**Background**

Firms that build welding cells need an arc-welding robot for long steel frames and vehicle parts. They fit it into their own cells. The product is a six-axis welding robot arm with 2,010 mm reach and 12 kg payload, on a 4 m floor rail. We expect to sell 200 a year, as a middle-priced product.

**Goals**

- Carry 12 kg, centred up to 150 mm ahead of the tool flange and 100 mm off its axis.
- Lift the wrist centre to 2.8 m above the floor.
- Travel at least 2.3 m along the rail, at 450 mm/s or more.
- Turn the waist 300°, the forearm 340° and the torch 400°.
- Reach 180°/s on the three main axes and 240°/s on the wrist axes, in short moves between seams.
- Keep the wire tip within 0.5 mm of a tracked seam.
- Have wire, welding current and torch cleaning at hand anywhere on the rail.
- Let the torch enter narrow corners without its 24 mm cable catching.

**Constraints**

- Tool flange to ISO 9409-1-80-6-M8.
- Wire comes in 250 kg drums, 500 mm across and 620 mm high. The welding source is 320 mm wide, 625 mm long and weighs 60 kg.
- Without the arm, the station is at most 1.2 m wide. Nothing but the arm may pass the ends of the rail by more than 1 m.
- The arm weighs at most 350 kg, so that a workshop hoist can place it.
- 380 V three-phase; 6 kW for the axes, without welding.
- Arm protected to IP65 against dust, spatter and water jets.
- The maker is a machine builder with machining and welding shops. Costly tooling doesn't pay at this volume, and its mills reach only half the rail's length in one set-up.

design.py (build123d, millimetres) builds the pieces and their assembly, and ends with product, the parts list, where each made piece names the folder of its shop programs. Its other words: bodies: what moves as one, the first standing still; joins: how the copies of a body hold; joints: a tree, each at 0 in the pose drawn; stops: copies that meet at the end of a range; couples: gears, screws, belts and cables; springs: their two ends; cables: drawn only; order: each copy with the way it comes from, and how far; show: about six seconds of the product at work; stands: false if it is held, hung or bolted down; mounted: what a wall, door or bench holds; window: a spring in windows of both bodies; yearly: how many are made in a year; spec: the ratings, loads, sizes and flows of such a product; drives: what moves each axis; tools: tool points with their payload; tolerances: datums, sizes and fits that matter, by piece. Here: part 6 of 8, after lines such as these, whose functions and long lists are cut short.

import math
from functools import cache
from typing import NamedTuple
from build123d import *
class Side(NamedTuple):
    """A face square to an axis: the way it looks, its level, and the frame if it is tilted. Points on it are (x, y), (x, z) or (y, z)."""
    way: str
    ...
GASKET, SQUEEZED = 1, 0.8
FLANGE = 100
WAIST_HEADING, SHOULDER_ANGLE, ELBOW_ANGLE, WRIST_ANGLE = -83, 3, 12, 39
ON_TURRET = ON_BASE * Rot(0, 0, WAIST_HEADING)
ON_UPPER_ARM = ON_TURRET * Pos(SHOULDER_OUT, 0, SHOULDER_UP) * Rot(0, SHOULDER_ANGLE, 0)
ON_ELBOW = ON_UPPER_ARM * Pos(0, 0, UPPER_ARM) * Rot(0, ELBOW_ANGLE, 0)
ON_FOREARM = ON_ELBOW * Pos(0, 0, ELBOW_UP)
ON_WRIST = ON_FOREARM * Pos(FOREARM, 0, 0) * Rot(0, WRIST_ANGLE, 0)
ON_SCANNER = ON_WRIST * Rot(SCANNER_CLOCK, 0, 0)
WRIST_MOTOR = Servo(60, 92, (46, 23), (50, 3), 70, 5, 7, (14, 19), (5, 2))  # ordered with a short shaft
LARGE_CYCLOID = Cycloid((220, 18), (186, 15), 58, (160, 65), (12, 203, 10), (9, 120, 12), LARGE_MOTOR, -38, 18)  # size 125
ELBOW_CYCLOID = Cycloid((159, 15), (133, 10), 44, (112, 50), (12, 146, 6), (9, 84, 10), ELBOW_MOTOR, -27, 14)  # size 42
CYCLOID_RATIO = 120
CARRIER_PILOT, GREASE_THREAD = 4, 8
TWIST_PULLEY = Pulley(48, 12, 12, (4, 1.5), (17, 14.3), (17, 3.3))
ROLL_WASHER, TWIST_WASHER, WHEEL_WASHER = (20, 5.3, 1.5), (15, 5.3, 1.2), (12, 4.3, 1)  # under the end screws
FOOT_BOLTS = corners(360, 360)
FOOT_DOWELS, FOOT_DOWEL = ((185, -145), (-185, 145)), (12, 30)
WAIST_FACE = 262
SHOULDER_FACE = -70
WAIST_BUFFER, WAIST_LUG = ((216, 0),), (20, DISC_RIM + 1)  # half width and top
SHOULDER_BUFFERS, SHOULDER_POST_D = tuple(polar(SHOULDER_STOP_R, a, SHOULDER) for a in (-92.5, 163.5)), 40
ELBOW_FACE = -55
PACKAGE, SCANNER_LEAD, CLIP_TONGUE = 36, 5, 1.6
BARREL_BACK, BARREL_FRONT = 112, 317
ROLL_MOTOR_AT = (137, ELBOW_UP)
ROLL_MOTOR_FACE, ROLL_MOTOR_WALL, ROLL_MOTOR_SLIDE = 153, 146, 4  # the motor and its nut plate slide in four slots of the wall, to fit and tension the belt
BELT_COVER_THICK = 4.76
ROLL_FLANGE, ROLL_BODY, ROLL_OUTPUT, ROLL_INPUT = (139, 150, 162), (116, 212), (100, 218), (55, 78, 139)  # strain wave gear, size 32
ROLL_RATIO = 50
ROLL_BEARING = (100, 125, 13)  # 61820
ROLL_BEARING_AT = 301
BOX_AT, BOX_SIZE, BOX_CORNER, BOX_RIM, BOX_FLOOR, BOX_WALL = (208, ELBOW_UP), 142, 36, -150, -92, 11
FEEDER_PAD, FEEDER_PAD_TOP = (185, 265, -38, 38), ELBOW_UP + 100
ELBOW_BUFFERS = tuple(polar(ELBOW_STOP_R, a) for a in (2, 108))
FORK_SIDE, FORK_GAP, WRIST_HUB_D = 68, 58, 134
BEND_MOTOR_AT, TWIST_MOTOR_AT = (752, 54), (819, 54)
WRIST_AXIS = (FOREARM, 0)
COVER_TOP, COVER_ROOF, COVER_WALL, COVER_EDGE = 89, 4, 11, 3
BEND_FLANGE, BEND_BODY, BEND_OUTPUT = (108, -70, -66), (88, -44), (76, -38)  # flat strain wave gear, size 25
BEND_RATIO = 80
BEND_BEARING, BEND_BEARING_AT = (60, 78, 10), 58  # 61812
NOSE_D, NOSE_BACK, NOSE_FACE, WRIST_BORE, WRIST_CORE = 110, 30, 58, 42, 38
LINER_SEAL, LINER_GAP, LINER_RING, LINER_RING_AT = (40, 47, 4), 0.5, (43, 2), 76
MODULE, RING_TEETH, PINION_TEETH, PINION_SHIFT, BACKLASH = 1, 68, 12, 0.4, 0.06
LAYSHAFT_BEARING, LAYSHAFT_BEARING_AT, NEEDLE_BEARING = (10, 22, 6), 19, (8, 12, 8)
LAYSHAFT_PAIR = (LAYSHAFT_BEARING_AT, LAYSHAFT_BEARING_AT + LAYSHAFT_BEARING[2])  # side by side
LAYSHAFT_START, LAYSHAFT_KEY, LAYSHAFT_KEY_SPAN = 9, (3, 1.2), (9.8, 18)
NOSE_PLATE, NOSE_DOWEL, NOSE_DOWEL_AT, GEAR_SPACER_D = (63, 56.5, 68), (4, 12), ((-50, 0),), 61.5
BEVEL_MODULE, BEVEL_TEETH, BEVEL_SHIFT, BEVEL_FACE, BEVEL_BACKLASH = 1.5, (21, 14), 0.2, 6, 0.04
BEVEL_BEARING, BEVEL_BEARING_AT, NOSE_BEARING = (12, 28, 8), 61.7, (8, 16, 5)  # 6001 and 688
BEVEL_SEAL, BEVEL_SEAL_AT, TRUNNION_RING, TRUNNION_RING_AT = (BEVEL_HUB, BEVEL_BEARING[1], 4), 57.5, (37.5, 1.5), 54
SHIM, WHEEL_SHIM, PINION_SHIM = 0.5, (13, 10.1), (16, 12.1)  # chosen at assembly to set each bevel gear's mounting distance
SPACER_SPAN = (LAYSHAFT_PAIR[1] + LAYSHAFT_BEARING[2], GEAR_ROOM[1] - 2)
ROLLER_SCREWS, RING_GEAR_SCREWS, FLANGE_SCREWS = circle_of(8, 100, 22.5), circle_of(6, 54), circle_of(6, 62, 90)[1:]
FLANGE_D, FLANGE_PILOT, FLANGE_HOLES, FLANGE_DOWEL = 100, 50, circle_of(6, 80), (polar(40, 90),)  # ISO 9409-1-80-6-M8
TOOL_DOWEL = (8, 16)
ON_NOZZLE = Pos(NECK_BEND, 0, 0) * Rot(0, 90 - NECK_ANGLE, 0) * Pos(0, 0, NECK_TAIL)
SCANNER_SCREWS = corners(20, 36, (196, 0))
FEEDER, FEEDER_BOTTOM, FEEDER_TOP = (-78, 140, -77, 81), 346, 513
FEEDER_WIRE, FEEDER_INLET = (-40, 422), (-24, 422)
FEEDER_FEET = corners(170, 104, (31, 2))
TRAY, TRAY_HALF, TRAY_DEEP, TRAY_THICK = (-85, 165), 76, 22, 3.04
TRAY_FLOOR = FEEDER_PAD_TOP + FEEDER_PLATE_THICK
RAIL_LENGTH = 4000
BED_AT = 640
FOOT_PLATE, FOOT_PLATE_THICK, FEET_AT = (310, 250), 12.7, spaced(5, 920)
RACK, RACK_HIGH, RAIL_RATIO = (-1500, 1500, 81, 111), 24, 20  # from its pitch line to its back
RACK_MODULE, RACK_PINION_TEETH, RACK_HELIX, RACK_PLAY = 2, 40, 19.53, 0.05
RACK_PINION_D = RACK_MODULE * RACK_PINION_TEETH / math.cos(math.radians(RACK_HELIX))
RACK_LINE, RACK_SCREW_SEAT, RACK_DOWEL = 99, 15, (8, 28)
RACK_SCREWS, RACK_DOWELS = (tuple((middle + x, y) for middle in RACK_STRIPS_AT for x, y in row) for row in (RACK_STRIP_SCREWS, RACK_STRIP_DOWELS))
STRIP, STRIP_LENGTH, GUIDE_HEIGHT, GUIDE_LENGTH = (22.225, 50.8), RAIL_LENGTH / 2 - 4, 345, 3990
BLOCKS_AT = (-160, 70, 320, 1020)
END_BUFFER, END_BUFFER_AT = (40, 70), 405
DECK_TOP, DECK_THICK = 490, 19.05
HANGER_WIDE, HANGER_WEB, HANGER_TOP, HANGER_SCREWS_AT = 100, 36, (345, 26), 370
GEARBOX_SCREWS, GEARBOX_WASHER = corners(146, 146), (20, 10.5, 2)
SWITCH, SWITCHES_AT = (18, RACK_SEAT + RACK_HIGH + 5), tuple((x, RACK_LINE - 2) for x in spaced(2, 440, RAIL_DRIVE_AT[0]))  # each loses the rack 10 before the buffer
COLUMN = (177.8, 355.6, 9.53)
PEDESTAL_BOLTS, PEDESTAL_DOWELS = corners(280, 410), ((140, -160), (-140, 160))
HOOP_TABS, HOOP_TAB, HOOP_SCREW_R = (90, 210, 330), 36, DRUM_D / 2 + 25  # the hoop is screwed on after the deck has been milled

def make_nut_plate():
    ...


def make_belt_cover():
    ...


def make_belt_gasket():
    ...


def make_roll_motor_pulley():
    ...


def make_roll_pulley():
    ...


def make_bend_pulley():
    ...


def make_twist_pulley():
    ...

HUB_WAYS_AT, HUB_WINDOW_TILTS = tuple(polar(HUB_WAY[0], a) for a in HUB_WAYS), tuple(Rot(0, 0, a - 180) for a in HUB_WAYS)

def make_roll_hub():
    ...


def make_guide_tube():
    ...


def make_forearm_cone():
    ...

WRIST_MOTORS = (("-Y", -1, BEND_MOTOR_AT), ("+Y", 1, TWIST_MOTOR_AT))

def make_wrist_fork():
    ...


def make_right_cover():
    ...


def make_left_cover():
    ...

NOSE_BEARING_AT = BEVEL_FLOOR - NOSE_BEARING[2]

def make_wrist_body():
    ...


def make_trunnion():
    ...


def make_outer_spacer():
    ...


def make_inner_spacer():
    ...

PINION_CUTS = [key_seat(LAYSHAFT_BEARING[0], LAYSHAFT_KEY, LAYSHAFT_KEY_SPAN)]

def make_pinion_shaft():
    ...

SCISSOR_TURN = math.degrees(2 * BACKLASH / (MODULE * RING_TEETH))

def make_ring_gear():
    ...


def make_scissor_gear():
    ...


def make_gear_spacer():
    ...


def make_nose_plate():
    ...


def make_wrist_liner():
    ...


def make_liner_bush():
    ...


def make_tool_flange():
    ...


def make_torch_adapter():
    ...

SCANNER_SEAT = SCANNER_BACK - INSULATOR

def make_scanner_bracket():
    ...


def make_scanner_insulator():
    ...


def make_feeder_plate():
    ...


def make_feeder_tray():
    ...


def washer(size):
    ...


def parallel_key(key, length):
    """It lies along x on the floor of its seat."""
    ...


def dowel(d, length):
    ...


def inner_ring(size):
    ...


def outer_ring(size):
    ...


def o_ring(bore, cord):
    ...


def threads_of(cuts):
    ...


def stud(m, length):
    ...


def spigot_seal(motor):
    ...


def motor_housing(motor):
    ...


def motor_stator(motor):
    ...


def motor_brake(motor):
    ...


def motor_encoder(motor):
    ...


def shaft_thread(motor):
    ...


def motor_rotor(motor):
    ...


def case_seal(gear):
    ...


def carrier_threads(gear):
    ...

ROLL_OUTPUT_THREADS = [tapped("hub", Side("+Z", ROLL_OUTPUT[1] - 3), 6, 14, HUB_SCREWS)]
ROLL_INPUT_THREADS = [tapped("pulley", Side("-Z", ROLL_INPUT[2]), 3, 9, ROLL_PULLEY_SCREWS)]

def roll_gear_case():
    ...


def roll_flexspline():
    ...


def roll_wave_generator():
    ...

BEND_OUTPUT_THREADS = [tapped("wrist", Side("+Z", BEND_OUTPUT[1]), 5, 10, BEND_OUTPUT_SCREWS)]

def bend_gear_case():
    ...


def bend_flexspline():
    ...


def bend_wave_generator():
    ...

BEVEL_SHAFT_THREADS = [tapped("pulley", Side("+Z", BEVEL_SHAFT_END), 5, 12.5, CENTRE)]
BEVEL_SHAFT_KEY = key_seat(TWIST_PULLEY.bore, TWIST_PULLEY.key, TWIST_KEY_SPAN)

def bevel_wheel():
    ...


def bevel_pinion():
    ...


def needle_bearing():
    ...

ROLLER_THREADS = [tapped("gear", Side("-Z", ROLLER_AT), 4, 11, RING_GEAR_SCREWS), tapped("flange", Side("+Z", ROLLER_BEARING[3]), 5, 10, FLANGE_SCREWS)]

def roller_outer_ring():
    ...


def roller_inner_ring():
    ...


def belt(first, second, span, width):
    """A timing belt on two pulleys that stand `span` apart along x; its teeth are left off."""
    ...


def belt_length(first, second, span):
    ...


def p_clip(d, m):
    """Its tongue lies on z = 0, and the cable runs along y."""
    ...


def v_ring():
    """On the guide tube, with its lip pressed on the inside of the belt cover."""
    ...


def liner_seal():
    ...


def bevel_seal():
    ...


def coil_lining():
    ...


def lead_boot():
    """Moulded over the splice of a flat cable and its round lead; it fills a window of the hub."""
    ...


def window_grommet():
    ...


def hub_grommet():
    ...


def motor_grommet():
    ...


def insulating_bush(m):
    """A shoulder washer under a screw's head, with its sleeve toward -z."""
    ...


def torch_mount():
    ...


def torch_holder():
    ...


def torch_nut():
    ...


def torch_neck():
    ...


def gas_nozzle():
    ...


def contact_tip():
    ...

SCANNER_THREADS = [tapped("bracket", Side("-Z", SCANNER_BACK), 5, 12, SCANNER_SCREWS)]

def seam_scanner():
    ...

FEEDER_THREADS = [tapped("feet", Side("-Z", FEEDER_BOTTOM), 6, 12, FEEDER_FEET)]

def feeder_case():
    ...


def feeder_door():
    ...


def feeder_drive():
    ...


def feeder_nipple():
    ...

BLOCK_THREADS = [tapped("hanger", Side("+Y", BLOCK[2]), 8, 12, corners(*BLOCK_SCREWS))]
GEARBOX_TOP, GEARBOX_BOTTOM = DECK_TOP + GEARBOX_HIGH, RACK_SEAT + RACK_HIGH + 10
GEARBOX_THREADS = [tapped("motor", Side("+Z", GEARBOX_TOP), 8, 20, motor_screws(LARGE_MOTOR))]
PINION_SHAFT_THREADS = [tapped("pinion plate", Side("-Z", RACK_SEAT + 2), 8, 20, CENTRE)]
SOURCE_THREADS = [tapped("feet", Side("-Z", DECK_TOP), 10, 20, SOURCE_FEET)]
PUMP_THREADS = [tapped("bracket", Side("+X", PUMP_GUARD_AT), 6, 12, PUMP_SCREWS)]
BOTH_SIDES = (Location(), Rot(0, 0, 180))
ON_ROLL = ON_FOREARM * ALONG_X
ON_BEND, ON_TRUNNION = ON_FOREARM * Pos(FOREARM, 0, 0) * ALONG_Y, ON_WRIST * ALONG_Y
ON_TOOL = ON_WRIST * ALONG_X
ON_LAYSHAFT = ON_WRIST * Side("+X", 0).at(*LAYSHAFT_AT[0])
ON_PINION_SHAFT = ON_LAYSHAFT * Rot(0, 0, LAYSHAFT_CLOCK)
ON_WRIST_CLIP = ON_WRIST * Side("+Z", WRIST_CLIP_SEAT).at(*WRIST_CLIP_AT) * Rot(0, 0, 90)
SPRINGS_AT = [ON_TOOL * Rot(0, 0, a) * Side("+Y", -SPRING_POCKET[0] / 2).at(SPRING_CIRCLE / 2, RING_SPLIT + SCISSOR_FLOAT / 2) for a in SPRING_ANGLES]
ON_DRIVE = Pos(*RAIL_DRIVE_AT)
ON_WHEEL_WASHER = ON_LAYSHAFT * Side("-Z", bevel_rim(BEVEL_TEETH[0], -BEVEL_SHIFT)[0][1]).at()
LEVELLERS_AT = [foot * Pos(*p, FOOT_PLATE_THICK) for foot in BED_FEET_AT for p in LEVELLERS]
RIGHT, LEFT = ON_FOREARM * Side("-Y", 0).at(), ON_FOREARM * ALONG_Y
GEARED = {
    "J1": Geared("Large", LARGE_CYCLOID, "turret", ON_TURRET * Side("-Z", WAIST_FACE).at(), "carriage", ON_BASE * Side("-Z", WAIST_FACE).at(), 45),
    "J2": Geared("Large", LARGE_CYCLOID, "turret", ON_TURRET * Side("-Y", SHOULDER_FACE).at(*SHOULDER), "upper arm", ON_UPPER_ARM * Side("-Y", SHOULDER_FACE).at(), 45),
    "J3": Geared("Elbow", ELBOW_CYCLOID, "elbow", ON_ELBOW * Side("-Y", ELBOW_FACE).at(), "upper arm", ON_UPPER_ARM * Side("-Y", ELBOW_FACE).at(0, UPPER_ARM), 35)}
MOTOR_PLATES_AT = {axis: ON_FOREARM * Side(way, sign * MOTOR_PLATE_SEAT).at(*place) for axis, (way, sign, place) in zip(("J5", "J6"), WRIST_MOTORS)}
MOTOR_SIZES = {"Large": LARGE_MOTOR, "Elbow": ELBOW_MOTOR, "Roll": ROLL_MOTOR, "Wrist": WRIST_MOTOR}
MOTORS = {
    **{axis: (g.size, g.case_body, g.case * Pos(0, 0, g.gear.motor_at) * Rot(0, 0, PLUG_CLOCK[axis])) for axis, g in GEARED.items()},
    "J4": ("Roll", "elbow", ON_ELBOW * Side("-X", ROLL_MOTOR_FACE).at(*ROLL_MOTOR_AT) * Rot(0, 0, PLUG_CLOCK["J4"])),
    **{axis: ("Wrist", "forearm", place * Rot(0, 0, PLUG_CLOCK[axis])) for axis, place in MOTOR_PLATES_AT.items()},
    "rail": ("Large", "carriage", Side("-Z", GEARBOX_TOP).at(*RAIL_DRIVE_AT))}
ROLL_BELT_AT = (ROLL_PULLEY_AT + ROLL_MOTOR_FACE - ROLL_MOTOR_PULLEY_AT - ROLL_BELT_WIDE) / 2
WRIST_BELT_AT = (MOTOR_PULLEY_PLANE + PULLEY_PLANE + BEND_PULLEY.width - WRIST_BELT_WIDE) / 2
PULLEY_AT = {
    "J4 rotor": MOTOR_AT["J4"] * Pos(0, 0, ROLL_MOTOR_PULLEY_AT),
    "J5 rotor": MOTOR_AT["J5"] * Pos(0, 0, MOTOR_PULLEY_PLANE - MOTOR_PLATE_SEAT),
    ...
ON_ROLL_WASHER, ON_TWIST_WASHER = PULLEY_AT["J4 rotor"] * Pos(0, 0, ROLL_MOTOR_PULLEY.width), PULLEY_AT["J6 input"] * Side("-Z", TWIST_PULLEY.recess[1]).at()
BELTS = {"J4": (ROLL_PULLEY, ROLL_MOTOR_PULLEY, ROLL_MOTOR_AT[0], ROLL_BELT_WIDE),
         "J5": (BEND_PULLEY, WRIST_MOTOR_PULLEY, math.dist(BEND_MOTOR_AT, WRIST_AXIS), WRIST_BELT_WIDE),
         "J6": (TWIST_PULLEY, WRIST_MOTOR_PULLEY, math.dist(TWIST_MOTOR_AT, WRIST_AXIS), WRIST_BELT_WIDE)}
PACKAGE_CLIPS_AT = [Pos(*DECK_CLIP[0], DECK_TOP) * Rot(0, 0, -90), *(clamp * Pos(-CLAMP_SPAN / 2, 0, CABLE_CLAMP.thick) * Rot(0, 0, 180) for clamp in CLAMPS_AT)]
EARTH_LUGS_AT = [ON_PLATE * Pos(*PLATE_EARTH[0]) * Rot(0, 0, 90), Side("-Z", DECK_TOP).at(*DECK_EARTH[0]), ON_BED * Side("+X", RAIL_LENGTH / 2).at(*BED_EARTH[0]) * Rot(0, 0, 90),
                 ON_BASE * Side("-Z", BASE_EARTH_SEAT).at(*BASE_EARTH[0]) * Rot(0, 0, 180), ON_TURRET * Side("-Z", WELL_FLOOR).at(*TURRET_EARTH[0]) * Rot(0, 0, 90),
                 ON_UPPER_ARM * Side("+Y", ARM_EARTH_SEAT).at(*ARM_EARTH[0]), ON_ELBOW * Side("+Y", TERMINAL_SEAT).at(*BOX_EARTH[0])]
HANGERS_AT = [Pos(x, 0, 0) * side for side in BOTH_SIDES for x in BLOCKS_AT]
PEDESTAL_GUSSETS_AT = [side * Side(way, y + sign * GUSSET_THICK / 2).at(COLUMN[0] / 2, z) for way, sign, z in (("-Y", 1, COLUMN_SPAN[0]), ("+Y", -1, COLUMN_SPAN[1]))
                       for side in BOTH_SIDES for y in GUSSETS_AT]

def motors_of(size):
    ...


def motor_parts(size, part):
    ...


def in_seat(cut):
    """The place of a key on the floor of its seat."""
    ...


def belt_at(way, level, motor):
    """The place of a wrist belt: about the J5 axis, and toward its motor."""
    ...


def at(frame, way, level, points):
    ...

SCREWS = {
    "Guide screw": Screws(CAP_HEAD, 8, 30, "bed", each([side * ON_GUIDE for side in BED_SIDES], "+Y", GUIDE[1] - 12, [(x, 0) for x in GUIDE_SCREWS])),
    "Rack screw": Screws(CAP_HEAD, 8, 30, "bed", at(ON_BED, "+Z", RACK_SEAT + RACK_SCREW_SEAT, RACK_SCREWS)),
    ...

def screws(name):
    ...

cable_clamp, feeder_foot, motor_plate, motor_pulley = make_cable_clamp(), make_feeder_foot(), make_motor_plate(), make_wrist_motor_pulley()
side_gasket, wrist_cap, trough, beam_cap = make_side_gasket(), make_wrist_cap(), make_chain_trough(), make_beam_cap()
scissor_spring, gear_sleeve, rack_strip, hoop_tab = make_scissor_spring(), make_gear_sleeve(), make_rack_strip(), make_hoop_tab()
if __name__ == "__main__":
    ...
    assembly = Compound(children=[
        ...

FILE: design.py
        *motor_parts("Roll", motor_stator),  # Roll motor stator
        *motor_parts("Roll", motor_rotor),  # Roll motor rotor
        *motor_parts("Roll", motor_brake),  # Roll motor brake
        *motor_parts("Roll", motor_encoder),  # Roll motor encoder
        PULLEY_AT["J4 rotor"] * make_roll_motor_pulley(),  # Roll motor pulley-1
        ON_ROLL_WASHER * washer(ROLL_WASHER),  # Roll pulley washer-1
        ON_ELBOW * Side("-X", ROLL_MOTOR_WALL).at(*ROLL_MOTOR_AT) * make_nut_plate(),  # Nut plate-1
        PULLEY_AT["J4 wave"] * make_roll_pulley(),  # Roll pulley-1
        ON_ROLL * Pos(0, 0, ROLL_BELT_AT) * belt(*BELTS["J4"]),  # J4 belt-1
        ON_ROLL * roll_gear_case(),  # J4 gear case-1
        ON_ROLL * roll_wave_generator(),  # J4 wave generator-1
        ON_ROLL * roll_flexspline(),  # J4 flexspline-1
        ON_ELBOW * Side("+X", BARREL_BACK - GASKET).at() * make_belt_gasket(),  # Belt gasket-1
        ON_ELBOW * Side("+X", BARREL_BACK - SQUEEZED - BELT_COVER_THICK).at() * make_belt_cover(),  # Belt cover-1
        ON_ELBOW * Pos(0, 0, FEEDER_PAD_TOP) * make_feeder_plate(),  # Feeder plate-1
        ON_ELBOW * Pos(0, 0, TRAY_FLOOR) * make_feeder_tray(),  # Feeder tray-1
        *[ON_ELBOW * Pos(*p, TRAY_FLOOR + TRAY_THICK) * feeder_foot for p in FEEDER_FEET],  # Feeder foot
        *[place * insulating_bush(6) for place in at(ON_ELBOW, "-Z", TRAY_FLOOR, FEEDER_FEET)],  # Feeder bush
        ON_ELBOW * feeder_case(),  # Wire feeder case-1
        ON_ELBOW * feeder_door(),  # Wire feeder door-1
        ON_ELBOW * feeder_drive(),  # Wire feeder drive-1
        ON_ELBOW * Side("-X", FEEDER[0]).at(*FEEDER_INLET) * feeder_nipple(),  # Wire feeder inlet-1
        ON_ROLL * Pos(0, 0, ROLL_BEARING_AT) * outer_ring(ROLL_BEARING),  # J4 bearing outer ring-1
        ON_ROLL * Pos(0, 0, ROLL_BEARING_AT) * inner_ring(ROLL_BEARING),  # J4 bearing inner ring-1
        ON_ROLL * make_roll_hub(),  # Roll hub-1
        ON_ROLL * make_guide_tube(),  # Guide tube-1
        ON_ROLL * v_ring(),  # V-ring-1
        *[ON_ROLL * Pos(*p) * hub_grommet() for p in HUB_WAYS_AT],  # Hub grommet
        *[ON_ROLL * tilt * lead_boot() for tilt in HUB_WINDOW_TILTS],  # Lead boot
        ON_ROLL * coil_lining(),  # Coil lining-1
        ON_ELBOW * window_grommet(),  # Window grommet-1
        ON_FOREARM * make_forearm_cone(),  # Forearm cone-1
        ON_FOREARM * make_wrist_fork(),  # Wrist fork-1
        *[ON_FOREARM * Pos(place[0], 0, 0) * side * motor_grommet() for (_, _, place), side in zip(WRIST_MOTORS, BOTH_SIDES)],  # Motor grommet
        *[place * motor_plate for place in MOTOR_PLATES_AT.values()],  # Motor plate
        *motor_parts("Wrist", motor_housing),  # Wrist motor housing
        *motor_parts("Wrist", motor_stator),  # Wrist motor stator
        *motor_parts("Wrist", motor_rotor),  # Wrist motor rotor
        *motor_parts("Wrist", motor_brake),  # Wrist motor brake
        *motor_parts("Wrist", motor_encoder),  # Wrist motor encoder
        *[PULLEY_AT[body] * motor_pulley for body in ("J5 rotor", "J6 rotor")],  # Wrist motor pulley
        PULLEY_AT["J5 wave"] * make_bend_pulley(),  # Bend pulley-1
        PULLEY_AT["J6 input"] * make_twist_pulley(),  # Twist pulley-1
        belt_at("-Y", -WRIST_BELT_AT, BEND_MOTOR_AT) * belt(*BELTS["J5"]),  # J5 belt-1
        belt_at("+Y", WRIST_BELT_AT, TWIST_MOTOR_AT) * belt(*BELTS["J6"]),  # J6 belt-1
        *[RIGHT * Pos(0, 0, z) * side_gasket for z in (FORK_SIDE, -FORK_SIDE - GASKET)],  # Side gasket
        RIGHT * make_right_cover(),  # Right cover-1
        LEFT * make_left_cover(),  # Left cover-1
        *[side * Pos(*WRIST_AXIS, COVER_TOP) * wrist_cap for side in (RIGHT, LEFT)],  # Wrist cap
        ON_BEND * bend_gear_case(),  # J5 gear case-1
        ON_BEND * bend_wave_generator(),  # J5 wave generator-1
        ON_TRUNNION * bend_flexspline(),  # J5 flexspline-1
        ON_BEND * Pos(0, 0, BEND_BEARING_AT) * outer_ring(BEND_BEARING),  # J5 bearing outer ring-1
        ON_BEND * Pos(0, 0, BEND_BEARING_AT) * inner_ring(BEND_BEARING),  # J5 bearing inner ring-1
        ON_WRIST * make_wrist_body(),  # Wrist body-1
        ON_TRUNNION * make_trunnion(),  # Trunnion-1
        ON_TRUNNION * Pos(0, 0, TRUNNION_RING_AT) * o_ring(*TRUNNION_RING),  # Trunnion seal-1
        ON_TRUNNION * bevel_seal(),  # Bevel seal-1
        ON_WRIST_CLIP * p_clip(SCANNER_LEAD, 4),  # Wrist clip-1
        ON_TRUNNION * Pos(0, 0, BEVEL_BEARING_AT) * outer_ring(BEVEL_BEARING),  # Bevel bearing outer ring-1
        ON_TRUNNION * Pos(0, 0, BEVEL_BEARING_AT) * inner_ring(BEVEL_BEARING),  # Bevel bearing inner ring-1
        ON_TRUNNION * Pos(0, 0, NOSE_BEARING_AT) * outer_ring(NOSE_BEARING),  # Nose bearing outer ring-1
        ON_TRUNNION * Pos(0, 0, NOSE_BEARING_AT) * inner_ring(NOSE_BEARING),  # Nose bearing inner ring-1

        ON_TRUNNION * bevel_pinion(),  # Bevel pinion-1
        ON_TRUNNION * Pos(0, 0, BEVEL_BEARING_AT - SHIM) * washer((*PINION_SHIM, SHIM)),  # Pinion shim-1
        ON_TRUNNION * in_seat(BEVEL_SHAFT_KEY) * parallel_key(TWIST_PULLEY.key, BEVEL_SHAFT_KEY.size[0]),  # Twist key-1
        ON_TWIST_WASHER * washer(TWIST_WASHER),  # Twist pulley washer-1
        ON_LAYSHAFT * bevel_wheel(),  # Bevel wheel-1
        ON_WHEEL_WASHER * washer(WHEEL_WASHER),  # Bevel wheel washer-1
        ON_LAYSHAFT * Pos(0, 0, LAYSHAFT_BEARING_AT - SHIM) * washer((*WHEEL_SHIM, SHIM)),  # Wheel shim-1
        ON_PINION_SHAFT * make_pinion_shaft(),  # Pinion shaft-1
        ON_PINION_SHAFT * in_seat(PINION_CUTS[0]) * parallel_key(LAYSHAFT_KEY, PINION_CUTS[0].size[0]),  # Layshaft key-1
        *[ON_LAYSHAFT * Pos(0, 0, z) * outer_ring(LAYSHAFT_BEARING) for z in LAYSHAFT_PAIR],  # Layshaft bearing outer ring
        *[ON_LAYSHAFT * Pos(0, 0, z) * inner_ring(LAYSHAFT_BEARING) for z in LAYSHAFT_PAIR],  # Layshaft bearing inner ring
        ON_LAYSHAFT * Pos(0, 0, NOSE_PLATE[1]) * needle_bearing(),  # Needle bearing-1
        ON_TOOL * make_nose_plate(),  # Nose plate-1
        ON_TOOL * Pos(*NOSE_DOWEL_AT[0], NOSE_FACE - NOSE_DOWEL[1] / 2) * dowel(*NOSE_DOWEL),  # Nose dowel-1
        ON_LAYSHAFT * make_outer_spacer(),  # Outer spacer-1
        ON_LAYSHAFT * make_inner_spacer(),  # Inner spacer-1
        ON_TOOL * roller_outer_ring(),  # J6 bearing outer ring-1
        ON_TOOL * roller_inner_ring(),  # J6 bearing inner ring-1
        ON_TOOL * make_ring_gear(),  # Ring gear-1
        ON_TOOL * Rot(0, 0, SCISSOR_TURN) * make_scissor_gear(),  # Scissor gear-1
        *[place * scissor_spring for place in SPRINGS_AT],  # Scissor spring
        *[ON_TOOL * Pos(*p) * gear_sleeve for p in RING_GEAR_SCREWS],  # Gear sleeve
        ON_TOOL * make_gear_spacer(),  # Gear spacer-1
        ON_TOOL * liner_seal(),  # Liner seal-1
        ON_TOOL * make_wrist_liner(),  # Wrist liner-1
        ON_TOOL * make_liner_bush(),  # Liner bush-1
        ON_TOOL * Pos(0, 0, LINER_RING_AT) * o_ring(*LINER_RING),  # Collar seal-1
        ON_TOOL * make_tool_flange(),  # Tool flange-1
        ON_TOOL * Pos(*FLANGE_DOWEL[0], FLANGE - 8) * dowel(*TOOL_DOWEL),  # Tool dowel-1
        ON_TOOL * make_torch_adapter(),  # Torch adapter-1
        ON_TOOL * torch_mount(),  # Torch mount-1
        ON_TOOL * torch_holder(),  # Torch holder-1
        ON_TOOL * torch_nut(),  # Torch nut-1
        ON_WRIST * torch_neck(),  # Torch neck-1
        ON_WRIST * ON_NOZZLE * contact_tip(),  # Contact tip-1
        ON_WRIST * ON_NOZZLE * gas_nozzle(),  # Gas nozzle-1
        ON_SCANNER * make_scanner_bracket(),  # Scanner bracket-1
        ON_SCANNER * Pos(0, 0, SCANNER_SEAT) * make_scanner_insulator(),  # Scanner insulator-1
        *[place * insulating_bush(5) for place in at(ON_SCANNER, "-Z", SCANNER_SEAT - 10, SCANNER_SCREWS)],  # Scanner bush
        ON_SCANNER * seam_scanner(),  # Seam scanner-1
        *screws("Guide screw"),  # Guide screw
        *screws("Rack screw"),  # Rack screw
        *screws("Levelling screw"),  # Levelling screw
        *screws("Guide cover screw, thread lock"),  # Guide cover screw, thread lock
        *screws("Trough screw, thread lock"),  # Trough screw, thread lock
        *screws("Chain anchor screw, thread lock"),  # Chain anchor screw, thread lock
        *screws("Chain tow screw, thread lock"),  # Chain tow screw, thread lock
        *screws("Block screw"),  # Block screw
        *screws("Deck screw"),  # Deck screw
        *screws("Source screw"),  # Source screw
        *screws("Gearbox screw"),  # Gearbox screw
        *screws("Jack screw, thread lock"),  # Jack screw, thread lock
        *screws("Rail motor screw"),  # Rail motor screw
        *screws("Pinion plate screw, thread lock"),  # Pinion plate screw, thread lock
        *screws("Jack block screw"),  # Jack block screw
        *screws("Hoop screw, thread lock"),  # Hoop screw, thread lock
        *screws("Pedestal bolt"),  # Pedestal bolt
        *screws("Cleaner arm screw"),  # Cleaner arm screw
        *screws("Cleaner screw"),  # Cleaner screw
        *screws("Pump bracket screw, thread lock"),  # Pump bracket screw, thread lock
        *screws("Pump screw, thread lock"),  # Pump screw, thread lock
        *screws("Foot bolt"),  # Foot bolt
        *screws("Connector plate screw, thread lock"),  # Connector plate screw, thread lock
        *screws("Tie bar screw, thread lock"),  # Tie bar screw, thread lock
        *screws("Plate earth screw, thread lock"),  # Plate earth screw, thread lock
        *screws("Deck earth screw, thread lock"),  # Deck earth screw, thread lock
        *screws("Bed earth screw, thread lock"),  # Bed earth screw, thread lock
        *screws("Base earth screw, thread lock"),  # Base earth screw, thread lock
        *screws("Turret earth screw, thread lock"),  # Turret earth screw, thread lock
        *screws("Arm earth screw, thread lock"),  # Arm earth screw, thread lock
        *screws("Elbow earth screw, thread lock"),  # Elbow earth screw, thread lock
        *screws("Socket screw, thread lock"),  # Socket screw, thread lock
        *screws("J1 case screw"),  # J1 case screw
        *screws("J1 carrier screw"),  # J1 carrier screw
        *screws("J1 motor screw, thread lock"),  # J1 motor screw, thread lock
        *screws("J1 input gear screw, thread lock"),  # J1 input gear screw, thread lock
        *screws("J1 grease plug, thread lock"),  # J1 grease plug, thread lock
        *screws("J1 buffer screw, thread lock"),  # J1 buffer screw, thread lock
        *screws("J2 case screw"),  # J2 case screw
        *screws("J2 carrier screw"),  # J2 carrier screw
        *screws("J2 motor screw, thread lock"),  # J2 motor screw, thread lock
        *screws("J2 input gear screw, thread lock"),  # J2 input gear screw, thread lock
        *screws("J2 grease plug, thread lock"),  # J2 grease plug, thread lock
        *screws("J2 drain plug, thread lock"),  # J2 drain plug, thread lock
        *screws("J2 buffer screw, thread lock"),  # J2 buffer screw, thread lock
        *screws("J3 case screw"),  # J3 case screw
        *screws("J3 carrier screw"),  # J3 carrier screw
        *screws("J3 motor screw, thread lock"),  # J3 motor screw, thread lock
        *screws("J3 input gear screw, thread lock"),  # J3 input gear screw, thread lock
        *screws("J3 grease plug, thread lock"),  # J3 grease plug, thread lock
        *screws("J3 drain plug, thread lock"),  # J3 drain plug, thread lock
        *screws("J3 buffer screw, thread lock"),  # J3 buffer screw, thread lock
        *screws("Grommet screw, thread lock"),  # Grommet screw, thread lock
        *screws("Cable guide screw"),  # Cable guide screw
        *screws("Cable clamp screw, thread lock"),  # Cable clamp screw, thread lock
        *screws("Arm clip screw, thread lock"),  # Arm clip screw, thread lock
        *screws("Deck clip screw, thread lock"),  # Deck clip screw, thread lock
        *screws("Board screw"),  # Board screw
        *screws("Terminal screw"),  # Terminal screw
        *screws("Junction cover screw"),  # Junction cover screw
        *screws("Plug box screw"),  # Plug box screw
        *screws("Belt cover screw"),  # Belt cover screw
        *screws("J4 gear screw"),  # J4 gear screw
        *screws("J4 motor screw, thread lock"),  # J4 motor screw, thread lock
        *screws("J4 pulley screw, thread lock"),  # J4 pulley screw, thread lock
        *screws("J4 end screw, thread lock"),  # J4 end screw, thread lock
        *screws("Feeder plate screw"),  # Feeder plate screw
        *screws("Tray screw, thread lock"),  # Tray screw, thread lock
        *screws("Feeder screw, thread lock"),  # Feeder screw, thread lock
        *screws("Hub screw"),  # Hub screw
        *screws("Cone screw"),  # Cone screw
        *screws("Fork screw"),  # Fork screw
        *screws("J5 motor screw, thread lock"),  # J5 motor screw, thread lock
        *screws("J6 motor screw, thread lock"),  # J6 motor screw, thread lock
        *screws("Motor plate screw"),  # Motor plate screw
        *screws("J5 set screw, thread lock"),  # J5 set screw, thread lock
        *screws("J6 set screw, thread lock"),  # J6 set screw, thread lock
        *screws("Bend pulley set screw, thread lock"),  # Bend pulley set screw, thread lock
        *screws("J5 gear screw"),  # J5 gear screw
        *screws("Side cover screw"),  # Side cover screw
        *screws("J5 output screw"),  # J5 output screw
        *screws("Trunnion screw"),  # Trunnion screw
        *screws("Spacer set screw, thread lock"),  # Spacer set screw, thread lock
        *screws("J6 grease plug, thread lock"),  # J6 grease plug, thread lock
        *screws("Wrist clip screw, thread lock"),  # Wrist clip screw, thread lock
        *screws("Roller bearing screw"),  # Roller bearing screw
        *screws("Twist pulley screw, thread lock"),  # Twist pulley screw, thread lock
        *screws("Bevel wheel screw, thread lock"),  # Bevel wheel screw, thread lock
        *screws("Ring gear screw, thread lock"),  # Ring gear screw, thread lock
        *screws("Flange screw"),  # Flange screw
        *screws("Adapter screw"),  # Adapter screw
        *screws("Torch screw"),  # Torch screw
        *screws("Scanner bracket screw"),  # Scanner bracket screw
        *screws("Scanner screw, thread lock"),  # Scanner screw, thread lock
    ])


# ---------------------------------------------------------------- product

RED, BLACK, GREY, WHITE, SLATE, BLUE = "#e02424 paint", "#262626 paint", "#4a4a4c paint", "#e6e6e6 paint", "#3c3f50 paint", "#1c56a8 paint"
STEEL, IRON, CAST_ALU, ALU, GEAR_STEEL = "mild steel S235", "ductile iron", "aluminium A356", "aluminium 6061-T6", "case-hardening steel 16MnCr5"
MADE = {
    (STEEL, SLATE): ("Bed foot", "Bed beam", "Bed gusset", "Bed tie", "Rack beam", "Rack strip", "Beam cap", "Guide strip", "End plate", "Guide cover", "Chain trough", "Pump bracket"),
    (STEEL, WHITE): ("Deck", "Deck skirt", "Jack block", "Pinion guard", "Guard floor", "Drum hoop", "Hoop leg", "Hoop tab", "Cleaner arm", "Cleaner post", "Post brace", "Cleaner shelf", "Pedestal foot", "Pedestal column", "Pedestal gusset", "Pedestal top"),
    (STEEL, BLACK): ("Connector plate", "Feeder plate"),
    (STEEL, RED): ("Cable ring", "Cable bracket", "Cable clamp"),
    (STEEL, GREY): ("Feeder tray",),
    (STEEL, "zinc steel"): ("Motor plate", "Tie bar", "Nut plate", "Pinion plate"),
    (IRON, SLATE): ("Block hanger",),
    (IRON, BLACK): ("Base",),
    (IRON, RED): ("Turret", "Upper arm"),
    (CAST_ALU, RED): ("Elbow housing", "Forearm cone", "Wrist fork", "Right cover", "Left cover", "Wrist body"),
    (CAST_ALU, GREY): ("Junction cover",),
    (ALU, RED): ("Belt cover",),
    (ALU, GREY): ("Wrist cap",),
    (ALU, "aluminium"): ("Roll motor pulley", "Roll pulley", "Wrist motor pulley", "Bend pulley", "Twist pulley", "Roll hub", "Guide tube", "Scanner bracket"),
    (ALU, BLACK): ("Torch adapter",),
    ("steel C45", "steel"): ("Trunnion", "Outer spacer", "Inner spacer", "Gear sleeve", "Gear spacer"),
    ("steel C45", "blackened steel"): ("Tool flange", "Nose plate", "Wrist liner"),
    (GEAR_STEEL, "steel"): ("Pinion shaft", "Ring gear", "Scissor gear"),
    ("spring steel", "steel"): ("Scissor spring",),
    ("acetal (POM)", "black plastic"): ("Feeder foot", "Scanner insulator", "Liner bush"),
    ("rubber NBR", "black rubber"): ("Connector gasket", "Junction gasket", "Belt gasket", "Side gasket"),
    ("FR4", "green plastic"): ("Encoder board",)}
SHARED_FOLDERS = {"Bed gusset": "gusset", "Pedestal gusset": "gusset"}


def unit(bought, parts):
    """A bought unit; each part is (name, finish, material, grams) or that and its threads."""
    return {name: {"bought": bought, "finish": finish, "material": material, "grams": grams, **({"threads": threads[0]} if threads else {})}
            for name, finish, material, grams, *threads in parts}


def servo(size, rating, brake, grams):
    motor, paint = MOTOR_SIZES[size], "#77777a paint" if size == "Roll" else "#333335 paint"
    looks = (("housing", paint, "aluminium"), ("stator", "copper", "steel"), ("rotor", "steel", "steel"), ("brake", "blackened steel", "steel"), ("encoder", paint, "aluminium"))
    return unit(f"AC servo motor {motor.square} frame {rating}, with thermal protector, 17-bit absolute encoder and 24 V holding brake {brake} N m",
                [(f"{size} motor {part}", finish, material, g, *[threads_of(shaft_thread(motor))] * (part == "rotor" and motor != WRIST_MOTOR)) for (part, finish, material), g in zip(looks, grams)])


def cycloidal(size, gear, rating, grams):
    return {**unit(f"cycloidal reducer {rating}, ratio {CYCLOID_RATIO}, with main bearings, oil seal and input gear", [
        (f"{size} reducer case", RED, "steel", grams[0]), (f"{size} reducer carrier", "steel", "steel", grams[1], threads_of(carrier_threads(gear))), (f"{size} input gear", "steel", "steel", grams[2])]),
        f"{size} case seal": {"bought": "ORING {}x{}".format(*case_seal(gear))}, f"{size} motor seal": {"bought": "ORING {}x{}".format(*spigot_seal(gear.motor))}}


def ball_bearing(name, number, grams, play):
    return unit(f"sealed ball bearing {number}-2RS {play}", [(f"{name} {ring} ring", "steel", "steel", round(share * grams, 1)) for ring, share in (("outer", 0.7), ("inner", 0.3))])


PIECES = {
    **{name: {"folder": SHARED_FOLDERS.get(name, name.lower().replace(" ", "_")), "material": material, "finish": finish} for (material, finish), names in MADE.items() for name in names},
    **{name: {"bought": f"{s.standard} M{s.m}x{s.length}"} for name, s in SCREWS.items()},
    **servo("Large", "3 kW 380 V 14.3 N m, 4500 rpm at most", 16, (3000, 4200, 2600, 1300, 400)),
    **servo("Elbow", "1.2 kW 380 V 4 N m, 5000 rpm at most", 5, (1100, 1400, 900, 550, 250)),
    **servo("Roll", "400 W 380 V 1.27 N m, 6000 rpm at most", 1.5, (550, 650, 400, 280, 120)),
    **servo("Wrist", "short 400 W 380 V 1.27 N m, 6000 rpm at most", 1.5, (400, 480, 320, 220, 80)),
    **cycloidal("Large", LARGE_CYCLOID, "size 125, 1225 N m", (5200, 8400, 270)),
    **cycloidal("Elbow", ELBOW_CYCLOID, "size 42, 412 N m", (2400, 3700, 150)),
    **unit(f"hollow strain wave reducer size 32, ratio {ROLL_RATIO}, with crossed roller bearing and seals", [
        ("J4 gear case", "blackened steel", "steel", 1500), ("J4 flexspline", "steel", "steel", 900, threads_of(ROLL_OUTPUT_THREADS)), ("J4 wave generator", "steel", "steel", 750, threads_of(ROLL_INPUT_THREADS))]),
    **unit(f"flat strain wave reducer size 25, ratio {BEND_RATIO}, with crossed roller bearing and seals", [
        ("J5 gear case", "blackened steel", "steel", 600), ("J5 flexspline", "steel", "steel", 500, threads_of(BEND_OUTPUT_THREADS)), ("J5 wave generator", "steel", "steel", 220)]),
    **unit(f"straight bevel wheel, module {BEVEL_MODULE}, {BEVEL_TEETH[0]} teeth, case-hardened, lapped with its pinion", [("Bevel wheel", "steel", "steel", 22)]),
    **unit(f"straight bevel pinion shaft, module {BEVEL_MODULE}, {BEVEL_TEETH[1]} teeth, case-hardened and ground", [("Bevel pinion", "steel", "steel", 42, threads_of(BEVEL_SHAFT_THREADS))]),
    **unit("shim ring 10 x 13 x 0.5", [("Wheel shim", "steel", "steel", 0.2)]),
    **unit("shim ring 12 x 16 x 0.5", [("Pinion shim", "steel", "steel", 0.3)]),
    **unit("parallel key DIN 6885 A 3 x 3 x 8", [("Layshaft key", "steel", "steel", 0.5)]),
    **unit("parallel key DIN 6885 A 4 x 4 x 10", [("Twist key", "steel", "steel", 1.1)]),
    **unit("large washer DIN 9021 5.3 x 15 x 1.2", [("Twist pulley washer", "zinc steel", "steel", 1.5)]),
    **unit("large washer DIN 522 5.3 x 20 x 1.5", [("Roll pulley washer", "zinc steel", "steel", 3.4)]),
    **unit("large washer DIN 9021 4.3 x 12 x 1", [("Bevel wheel washer", "zinc steel", "steel", 0.8)]),
    **{name: {"bought": "hardened washer EN 14399-6, 17 x 30 x 4", "finish": "blackened steel", "material": "steel", "grams": 15} for name in ("Pedestal washer", "Foot washer")},
    **unit("drawn cup needle roller bearing HK0808, 8 x 12 x 8", [("Needle bearing", "steel", "steel", 2.7)]),
    **unit("sealed crossed roller bearing 46 x 110 x 20 with mounting holes", [
        ("J6 bearing outer ring", "blackened steel", "steel", 640), ("J6 bearing inner ring", "steel", "steel", 440, threads_of(ROLLER_THREADS))]),
    **ball_bearing("J4 bearing", 61820, 310, "C4"), **ball_bearing("J5 bearing", 61812, 110, "C3"), **ball_bearing("Layshaft bearing", 6900, 10, "C3"),
    **ball_bearing("Bevel bearing", 6001, 21, "C3"), **ball_bearing("Nose bearing", 688, 4, "C3"),
    **{f"{axis} belt": {"bought": f"timing belt HTD {belt_length(*sizes[:3])}-5M-{sizes[3]}", "finish": "black rubber", "material": "rubber", "grams": 25} for axis, sizes in BELTS.items()},
    **dict.fromkeys(("Foot dowel", "Pedestal dowel"), {"bought": "ISO2338 {}x{}".format(*FOOT_DOWEL)}),
    "Nose dowel": {"bought": "ISO2338 {}x{}".format(*NOSE_DOWEL)},
    "Collar seal": {"bought": "ORING {}x{}".format(*LINER_RING)},
    "Trunnion seal": {"bought": "ORING {}x{}".format(*TRUNNION_RING)},
    "Tool dowel": {"bought": "ISO2338 {}x{}".format(*TOOL_DOWEL)},
    "Rack dowel": {"bought": "ISO2338 {}x{}".format(*RACK_DOWEL)},
    **dict.fromkeys(("Levelling nut", "Pedestal nut", "Foot nut"), {"bought": "ISO4032 M16"}),
    "Gearbox washer": {"bought": "ISO7089 M10"},
    **unit("inductive proximity switch M18 x 1, long barrel, 8 mm range, 24 V, potted and sealed to IP67, with moulded cable and lock nut", [("Travel switch", "chrome", "brass", 110, stud(SWITCH[0], DECK_THICK))]),
    **unit("polyurethane stop buffer 36 x 28 with steel insert", [("Large stop buffer", "black plastic", "polyurethane", 50)]),
    **unit("polyurethane stop buffer 24 x 24 with steel insert", [("Stop buffer", "black plastic", "polyurethane", 14)]),
    **unit("heavy-duty power inlet connector size 10B, bulkhead housing with one lever, keyed insert of 18 ways 500 V 16 A or of 42 ways for signals, and hood, IP65", [("Socket", BLACK, "aluminium", 320)]),
    **unit("earth ring lug M5 with toothed lock washer", [("Earth lug", "brass", "brass", 2)]),
    **unit("bulkhead grease nipple M8 with tail for a hose of 6", [("Grease nipple", "zinc steel", "steel", 9, stud(GREASE_THREAD, COLUMN[2]))]),
    **unit("straight push-in fitting M8 for a hose of 6, with inner hexagon", [("Hose fitting", "brass", "brass", 18, stud(GREASE_THREAD, GREASE_THREAD))]),
    **unit("cable gland M25 x 1.5 with strain relief, IP68", [("Harness gland", "black plastic", "PA6", 22, stud(25, BOX_WALL - 2))]),
    **unit("split cable entry plate with clamp grommets for five cables, IP65", [("Harness grommet", "black plastic", "aluminium", 70)]),
    **unit("V-ring V-375L, NBR", [("Waist seal", "black rubber", "rubber NBR", 38)]),
    **unit("V-ring V-55A, NBR", [("V-ring", "black rubber", "rubber NBR", 6)]),
    **unit("rotary lip seal G 40 x 47 x 4, NBR", [("Liner seal", "black rubber", "rubber NBR", 4)]),
    **unit("rotary lip seal 16 x 28 x 4, NBR", [("Bevel seal", "black rubber", "rubber NBR", 3)]),
    **unit("self-adhesive anti-chafe felt tape 25 x 1", [("Coil lining", "black felt", "felt", 4)]),
    **unit("flat motor cable 24 x 0.8, 600 V, spliced to its round lead of 10 in a moulded rubber boot", [("Lead boot", "black rubber", "rubber NBR", 60)]),
    **unit("slit rubber entry plate 43 x 46 for four round and two flat cables", [("Window grommet", "black rubber", "rubber NBR", 18)]),
    **unit("slit grommet 13 for a cable of 10", [("Hub grommet", "black rubber", "rubber NBR", 2)]),
    **unit("slit oval grommet 40 x 20 for a cable of 10", [("Motor grommet", "black rubber", "rubber NBR", 6)]),
    **unit("split rubber clamp insert for cables of 18, 10 and 7", [("Clamp insert", "black rubber", "rubber NBR", 30)]),
    **unit("self-gripping edge strip for sheet of 1 to 2, EPDM on a steel core, cut to length", [("Narrow edge strip", "black rubber", "rubber EPDM", 9)]),
    **unit("self-gripping edge strip for sheet of 6 to 8, EPDM on a steel core, cut to length", [("Wide edge strip", "#e02424 rubber", "rubber EPDM", 4)]),
    **unit(f"rubber-lined P-clip DIN 3016 for {PACKAGE}", [("Package clip", "zinc steel", "steel", 24)]),
    **unit(f"rubber-lined P-clip DIN 3016 for {SCANNER_LEAD}", [("Wrist clip", "zinc steel", "steel", 3)]),
    **unit("insulating shoulder washer M6, glass-filled", [("Feeder bush", "black plastic", "PA6", 1)]),
    **unit("insulating shoulder washer M5, glass-filled", [("Scanner bush", "black plastic", "PA6", 1)]),
    **unit("plug-in terminal block, 24 ways in two rows at 7.62, 630 V 15 A", [("Terminal block", "grey plastic", "PA6", 75)]),
    **unit("plug-in terminal block, 28 ways in two rows at 3.5, 160 V 8 A", [("Signal block", "grey plastic", "PA6", 22)]),
    **unit("plug box for the J3 and J4 motor leads, IP65", [("Plug box", "#77777a paint", "aluminium", 120)]),
    **unit("water-cooled robot MIG torch 350 A with insulating mount, collision sensor and long neck", [
        ("Torch mount", "aluminium", "aluminium", 700), ("Torch holder", "black plastic", "aluminium", 450), ("Torch nut", "#e02424 plastic", "PA6", 70),
        ("Torch neck", "chrome", "stainless steel", 750), ("Contact tip", "copper", "copper", 80), ("Gas nozzle", "brass", "brass", 130)]),
    **unit("laser seam scanner 24 V 10 W, Ethernet", [("Seam scanner", "#333335 paint", "aluminium", 1100, threads_of(SCANNER_THREADS))]),
    **unit("MIG feeder unit for robots with four-roll drive, 24 V 80 W", [
        ("Wire feeder case", "#333335 paint", "steel", 2300, threads_of(FEEDER_THREADS)), ("Wire feeder door", BLUE, "steel", 500), ("Wire feeder drive", "aluminium", "aluminium", 3100), ("Wire feeder inlet", "black plastic", "brass", 70)]),
    **unit("pulsed MIG welding source 380 V 500 A, with water cooler", [
        ("Welding source", BLUE, "steel", 58000, threads_of(SOURCE_THREADS)), ("Source panel", "black plastic", "ABS", 1600), ("Source handle", "black plastic", "PA6", 200),
        ("Source gland", "black plastic", "PA6", 18)]),
    **unit("open grommet 8 for a tube of 4", [("Oil grommet", "black rubber", "rubber NBR", 0.4)]),
    **unit("drum of 1.2 mm welding wire with pay-off cone", [("Wire drum", BLUE, "steel", 250000), ("Drum cone", "clear", "PC", 1400)]),
    **unit("torch cleaning station with reamer, cutter and spray, 24 V", [("Torch cleaner", "#333335 paint", "steel", 14000)]),
    **unit("automatic oil pump 24 V 20 W, 2 l", [("Oil pump", "#333335 paint", "aluminium", 3500, threads_of(PUMP_THREADS))]),
    **unit("profile rail guide size 35, with four ball blocks", [("Guide rail", "steel", "steel", 24700), ("Guide block", "steel", "steel", 1500, threads_of(BLOCK_THREADS))]),
    **unit(f"helical rack and pinion set, module {RACK_MODULE}, {RACK_PINION_TEETH} teeth, splined bore DIN 5480", [("Rack", "blackened steel", "steel", 16000), ("Rack pinion", "steel", "steel", 950)]),
    **unit(f"planetary gearbox size 110, ratio {RAIL_RATIO}, with slotted flange, splined shaft DIN 5480 and M8 centre thread", [
        ("Rail gearbox case", "aluminium", "steel", 6500, threads_of(GEARBOX_THREADS)), ("Rail gearbox carrier", "steel", "steel", 2800, threads_of(PINION_SHAFT_THREADS)), ("Rail gearbox sun", "steel", "steel", 480)]),
    **unit("polyurethane buffer 40 x 70, 90 Shore A, with M10 stud", [("End buffer", "black rubber", "polyurethane", 130, stud(10, 12))]),
    **unit("closed drag chain 125 x 50, R 150, 37 links of 80, with end brackets", [("Drag chain", "black plastic", "PA6", 8700), ("Chain anchor", "black plastic", "steel", 350)])}

COUNT = {"Bed foot": 2 * len(FEET_AT), "Bed gusset": 2 * len(FEET_AT), "Bed tie": len(FEET_AT), "Guide block": len(HANGERS_AT), "Block hanger": len(HANGERS_AT),
         "Pedestal gusset": len(PEDESTAL_GUSSETS_AT), "Large stop buffer": len(WAIST_BUFFER + SHOULDER_BUFFERS), "Stop buffer": len(ELBOW_BUFFERS),
         **dict.fromkeys(("End buffer", "Guide strip", "Guide cover", "Hoop leg", "Socket", "Feeder foot", "Feeder bush", "Scanner bush", "Pedestal nut", "Foot nut"), 4), "Earth lug": len(EARTH_LUGS_AT),
         **dict.fromkeys(("Bed beam", "End plate", "Guide rail", "Beam cap", "Chain trough", "Deck skirt", "Drum hoop", "Source handle", "Foot dowel", "Cable clamp", "Motor plate", "Motor grommet", "Side gasket", "Wrist cap",
                          "Hub grommet", "Clamp insert", "Travel switch", "Rack strip", "Pedestal dowel", "Lead boot", "Wide edge strip"), 2),
         **dict.fromkeys(("Layshaft bearing outer ring", "Layshaft bearing inner ring"), len(LAYSHAFT_PAIR)),
         "Rack dowel": len(RACK_DOWELS), "Hoop tab": len(HOOP_TABS), "Pedestal washer": 2 * len(PEDESTAL_BOLTS), "Foot washer": 2 * len(FOOT_BOLTS),
         "Scissor spring": len(SPRINGS_AT), "Gear sleeve": len(RING_GEAR_SCREWS), "Gearbox washer": len(GEARBOX_SCREWS), "Package clip": len(PACKAGE_CLIPS_AT), "Levelling nut": len(LEVELLERS_AT),
         **{name: len(s.places) for name, s in SCREWS.items()}}


def copies(*names):
    """Every copy of each piece that is named; a name with its number is that copy alone."""
    return [copy for name in names for copy in ([name] if name.rpartition("-")[2].isdigit() else [f"{name}-{k + 1}" for k in range(COUNT.get(name, 1))])]


def of_axis(axis, *parts):
    """The copies of a motor's or a reducer's parts that belong to one axis."""
    size = MOTORS[axis][0]
    return [f"{size} {part}-{motors_of(size).index(axis) + 1}" for part in parts]


MOTOR_FIXED = ("motor housing", "motor stator", "motor brake", "motor encoder")
TORCH = ("Torch mount", "Torch holder", "Torch nut", "Torch neck", "Contact tip", "Gas nozzle")
WIRE_FEEDER = ("Wire feeder case", "Wire feeder door", "Wire feeder drive", "Wire feeder inlet")
WELDING_SOURCE = ("Welding source", "Source panel", "Source handle", "Source gland")
BUFFERS_OF = {"J1": copies("Large stop buffer")[:1], "J2": copies("Large stop buffer")[1:], "J3": copies("Stop buffer")}
BODIES = {
    "bed": [],
    "carriage": copies("Drag chain", "Guide block", "Block hanger", "Deck", "Deck skirt", "Drum hoop", "Hoop leg", "Wire drum", "Drum cone", *WELDING_SOURCE, "Pump bracket", "Oil pump", "Rail gearbox case", "Large motor seal-3",
                       "Cleaner arm", "Cleaner post", "Post brace", "Cleaner shelf", "Torch cleaner", "Pedestal foot", "Pedestal column", "Pedestal gusset", "Pedestal top", "Foot dowel",
                       "Base", "Waist seal", "Connector gasket", "Connector plate", "Socket", "Tie bar", "Narrow edge strip", "Earth lug-1", "Earth lug-2", "Earth lug-4", "Pinion guard", "Guard floor", "Oil grommet",
                       "Jack block", "Gearbox washer", "Travel switch", "Grease nipple", "Hose fitting", "Package clip-1", "Hoop tab", "Pedestal dowel", "Pedestal washer", "Pedestal nut", "Foot washer", "Foot nut"),
    "turret": copies("Turret", "Harness grommet", "Cable ring", "Cable bracket", "Wide edge strip", "Earth lug-5"),
    "upper arm": copies("Upper arm", "Cable clamp", "Clamp insert", "Package clip-2", "Package clip-3", "Earth lug-6"),
    "elbow": copies("Elbow housing", "Encoder board", "Terminal block", "Signal block", "Nut plate", "Junction gasket", "Junction cover", "Harness gland", "Plug box", "J4 belt", "J4 gear case", "Belt gasket", "Belt cover",
                    "Feeder plate", "Feeder tray", "Feeder foot", "Feeder bush", *WIRE_FEEDER, "J4 bearing outer ring", "Coil lining", "Window grommet", "Earth lug-7"),
    "forearm": copies("J4 flexspline", "J4 bearing inner ring", "Roll hub", "Guide tube", "V-ring", "Hub grommet", "Lead boot", "Forearm cone", "Wrist fork", "Motor grommet", "Motor plate", "J5 belt", "J6 belt", "Side gasket", "Right cover", "Left cover",
                      "Wrist cap", "J5 gear case", "J5 bearing outer ring"),
    "wrist": copies("J5 flexspline", "J5 bearing inner ring", "Wrist body", "Trunnion", "Wrist clip", "Bevel bearing outer ring", "Nose bearing outer ring", "Layshaft bearing outer ring", "Needle bearing",
                    "Nose plate", "Nose dowel", "Trunnion seal", "Bevel seal", "Outer spacer", "Liner seal", "J6 bearing outer ring"),
    "flange": copies("J6 bearing inner ring", "Ring gear", "Scissor gear", "Scissor spring", "Gear sleeve", "Gear spacer", "Wrist liner", "Liner bush", "Collar seal", "Tool flange", "Tool dowel", "Torch adapter", *TORCH,
                     "Scanner bracket", "Scanner insulator", "Scanner bush", "Seam scanner"),
    "rail pinion": copies("Rail gearbox carrier", "Rack pinion", "Pinion plate"),
    "rail rotor": copies("Rail gearbox sun"),
    **{f"{axis} rotor": of_axis(axis, "input gear") for axis in GEARED},
    "J4 rotor": copies("Roll motor pulley", "Roll pulley washer"),
    "J4 wave": copies("J4 wave generator", "Roll pulley"),
    "J5 rotor": ["Wrist motor pulley-1"],
    "J5 wave": copies("J5 wave generator", "Bend pulley"),
    "J6 rotor": ["Wrist motor pulley-2"],
    "J6 input": copies("Bevel pinion", "Pinion shim", "Bevel bearing inner ring", "Nose bearing inner ring", "Twist key", "Twist pulley", "Twist pulley washer"),
    "J6 layshaft": copies("Pinion shaft", "Bevel wheel", "Layshaft key", "Wheel shim", "Layshaft bearing inner ring", "Bevel wheel washer", "Inner spacer")}
for axis, (_, body, _) in MOTORS.items():
    BODIES[body] += of_axis(axis, *MOTOR_FIXED)
    BODIES[f"{axis} rotor"] += of_axis(axis, "motor rotor")
for axis, geared in GEARED.items():
    BODIES[geared.case_body] += of_axis(axis, "reducer case", "case seal", "motor seal") + BUFFERS_OF[axis]
    BODIES[geared.carrier_body] += of_axis(axis, "reducer carrier")
for name, fastened in SCREWS.items():
    BODIES[fastened.body] += copies(name)


def point(frame, x=0, y=0, z=0):
    return [round(v, 4) for v in (frame * Pos(x, y, z)).position]


def direction(frame, x=0, y=0, z=1):
    return [round(v, 6) + 0 for v in ((frame * Pos(x, y, z)).position - frame.position).normalized()]


def hinge(name, on, moves, frame, limits=None, drawn=0):
    """A hinge about the z axis of a frame; its limits count from the robot's zero, and it is drawn at an angle."""
    return {"name": name, "type": "hinge", "on": on, "moves": moves, "at": point(frame), "axis": direction(frame), **({"range": [end - drawn for end in limits]} if limits else {})}

RAIL_TRAVEL = [BED_AT + END_BUFFER[1] - RAIL_LENGTH / 2 - BLOCKS_AT[0] + HANGER_WIDE / 2, BED_AT + RAIL_LENGTH / 2 - END_BUFFER[1] - BLOCKS_AT[-1] - HANGER_WIDE / 2]
# The ranges are those of the bare arm. The controller's zones keep wrist, torch and scanner off the rail, and J5 goes past -100 only with the scanner turned aside by J6.
JOINTS = [
    {"name": "rail", "type": "slide", "on": "bed", "moves": "carriage", "at": [0, 0, GUIDE_HEIGHT], "axis": [1, 0, 0], "range": RAIL_TRAVEL},
    hinge("J1", "carriage", "turret", ON_TURRET * Pos(0, 0, WAIST_FACE), (-165, 165), WAIST_HEADING + 180),
    hinge("J2", "turret", "upper arm", ON_UPPER_ARM * Side("+Y", SHOULDER_FACE).at(), (-80, 145), SHOULDER_ANGLE),
    hinge("J3", "upper arm", "elbow", ON_ELBOW * Side("+Y", ELBOW_FACE).at(), (-145, 75), ELBOW_ANGLE),
    hinge("J4", "elbow", "forearm", ON_ROLL * Pos(0, 0, ROLL_BEARING_AT), (-190, 190)),
    hinge("J5", "forearm", "wrist", ON_BEND, (-120, 140), WRIST_ANGLE),
    hinge("J6", "wrist", "flange", ON_TOOL * Pos(0, 0, NOSE_PLATE[2]), (-220, 220)),
    *(hinge(f"{axis} rotor", body, f"{axis} rotor", place) for axis, (_, body, place) in MOTORS.items()),
    hinge("rail pinion", "carriage", "rail pinion", ON_DRIVE * Pos(0, 0, GEARBOX_BOTTOM)),
    hinge("J4 wave", "elbow", "J4 wave", ON_ROLL * Pos(0, 0, ROLL_FLANGE[1])),
    hinge("J5 wave", "forearm", "J5 wave", ON_BEND * Pos(0, 0, BEND_FLANGE[2])),
    hinge("J6 layshaft", "wrist", "J6 layshaft", ON_LAYSHAFT * Pos(0, 0, SPACER_SPAN[0])),
    hinge("J6 input", "wrist", "J6 input", ON_TRUNNION * Pos(0, 0, BEVEL_BEARING_AT))]
COUPLES = [
    {"follows": "rail pinion", "drive": "rail", "ratio": 360 / (math.pi * RACK_PINION_D), "between": ["Rack pinion-1", "Rack-1"], "unit": True},
    {"follows": "rail rotor", "drive": "rail pinion", "ratio": -RAIL_RATIO, "between": ["Rail gearbox sun-1", "Rail gearbox carrier-1"], "unit": True},
    *({"follows": f"{axis} rotor", "drive": axis, "ratio": sign * CYCLOID_RATIO, "between": of_axis(axis, "input gear", "reducer carrier"), "unit": True} for axis, sign in (("J1", 1), ("J2", -1), ("J3", 1))),
    {"follows": "J4 wave", "drive": "J4", "ratio": -ROLL_RATIO, "between": ["J4 wave generator-1", "J4 flexspline-1"], "unit": True},
    {"follows": "J4 rotor", "drive": "J4 wave", "between": ["Roll motor pulley-1", "Roll pulley-1"], "belt": "J4 belt-1"},
    {"follows": "J5 wave", "drive": "J5", "ratio": -BEND_RATIO, "between": ["J5 wave generator-1", "J5 flexspline-1"], "unit": True},
    {"follows": "J5 rotor", "drive": "J5 wave", "between": ["Wrist motor pulley-1", "Bend pulley-1"], "belt": "J5 belt-1"},
    {"follows": "J6 layshaft", "drive": "J6", "ratio": -RING_TEETH / PINION_TEETH, "between": ["Pinion shaft-1", "Ring gear-1"]},
    {"follows": "J6 input", "drive": "J6 layshaft", "ratio": -BEVEL_TEETH[0] / BEVEL_TEETH[1], "between": ["Bevel pinion-1", "Bevel wheel-1"]},
    {"follows": "J6 rotor", "drive": "J6 input", "between": ["Wrist motor pulley-2", "Twist pulley-1"], "belt": "J6 belt-1"}]
# Rated, peak and speed, each within what motor and gearing give. Motor torque x ratio x efficiency: rail 6050 N, J1 and J2 1420, J3 400, J4 67, J5 87, J6 26 N m.
# The drivers' current limits hold the peaks to what rack, reducers and gear teeth bear.
RATINGS = {"rail": (3000, 9000, 500), "J1": (1225, 3000, 203), "J2": (1225, 3000, 203), "J3": (400, 1000, 214), "J4": (52, 110, 392), "J5": (52, 96, 276), "J6": (26, 52, 1356)}


def pairs(first, second, how):
    """Joins the copies of one piece to those of another, in equal runs."""
    a, b = copies(first), copies(second)
    return [[copy, b[k * len(b) // len(a)], how] for k, copy in enumerate(a)]
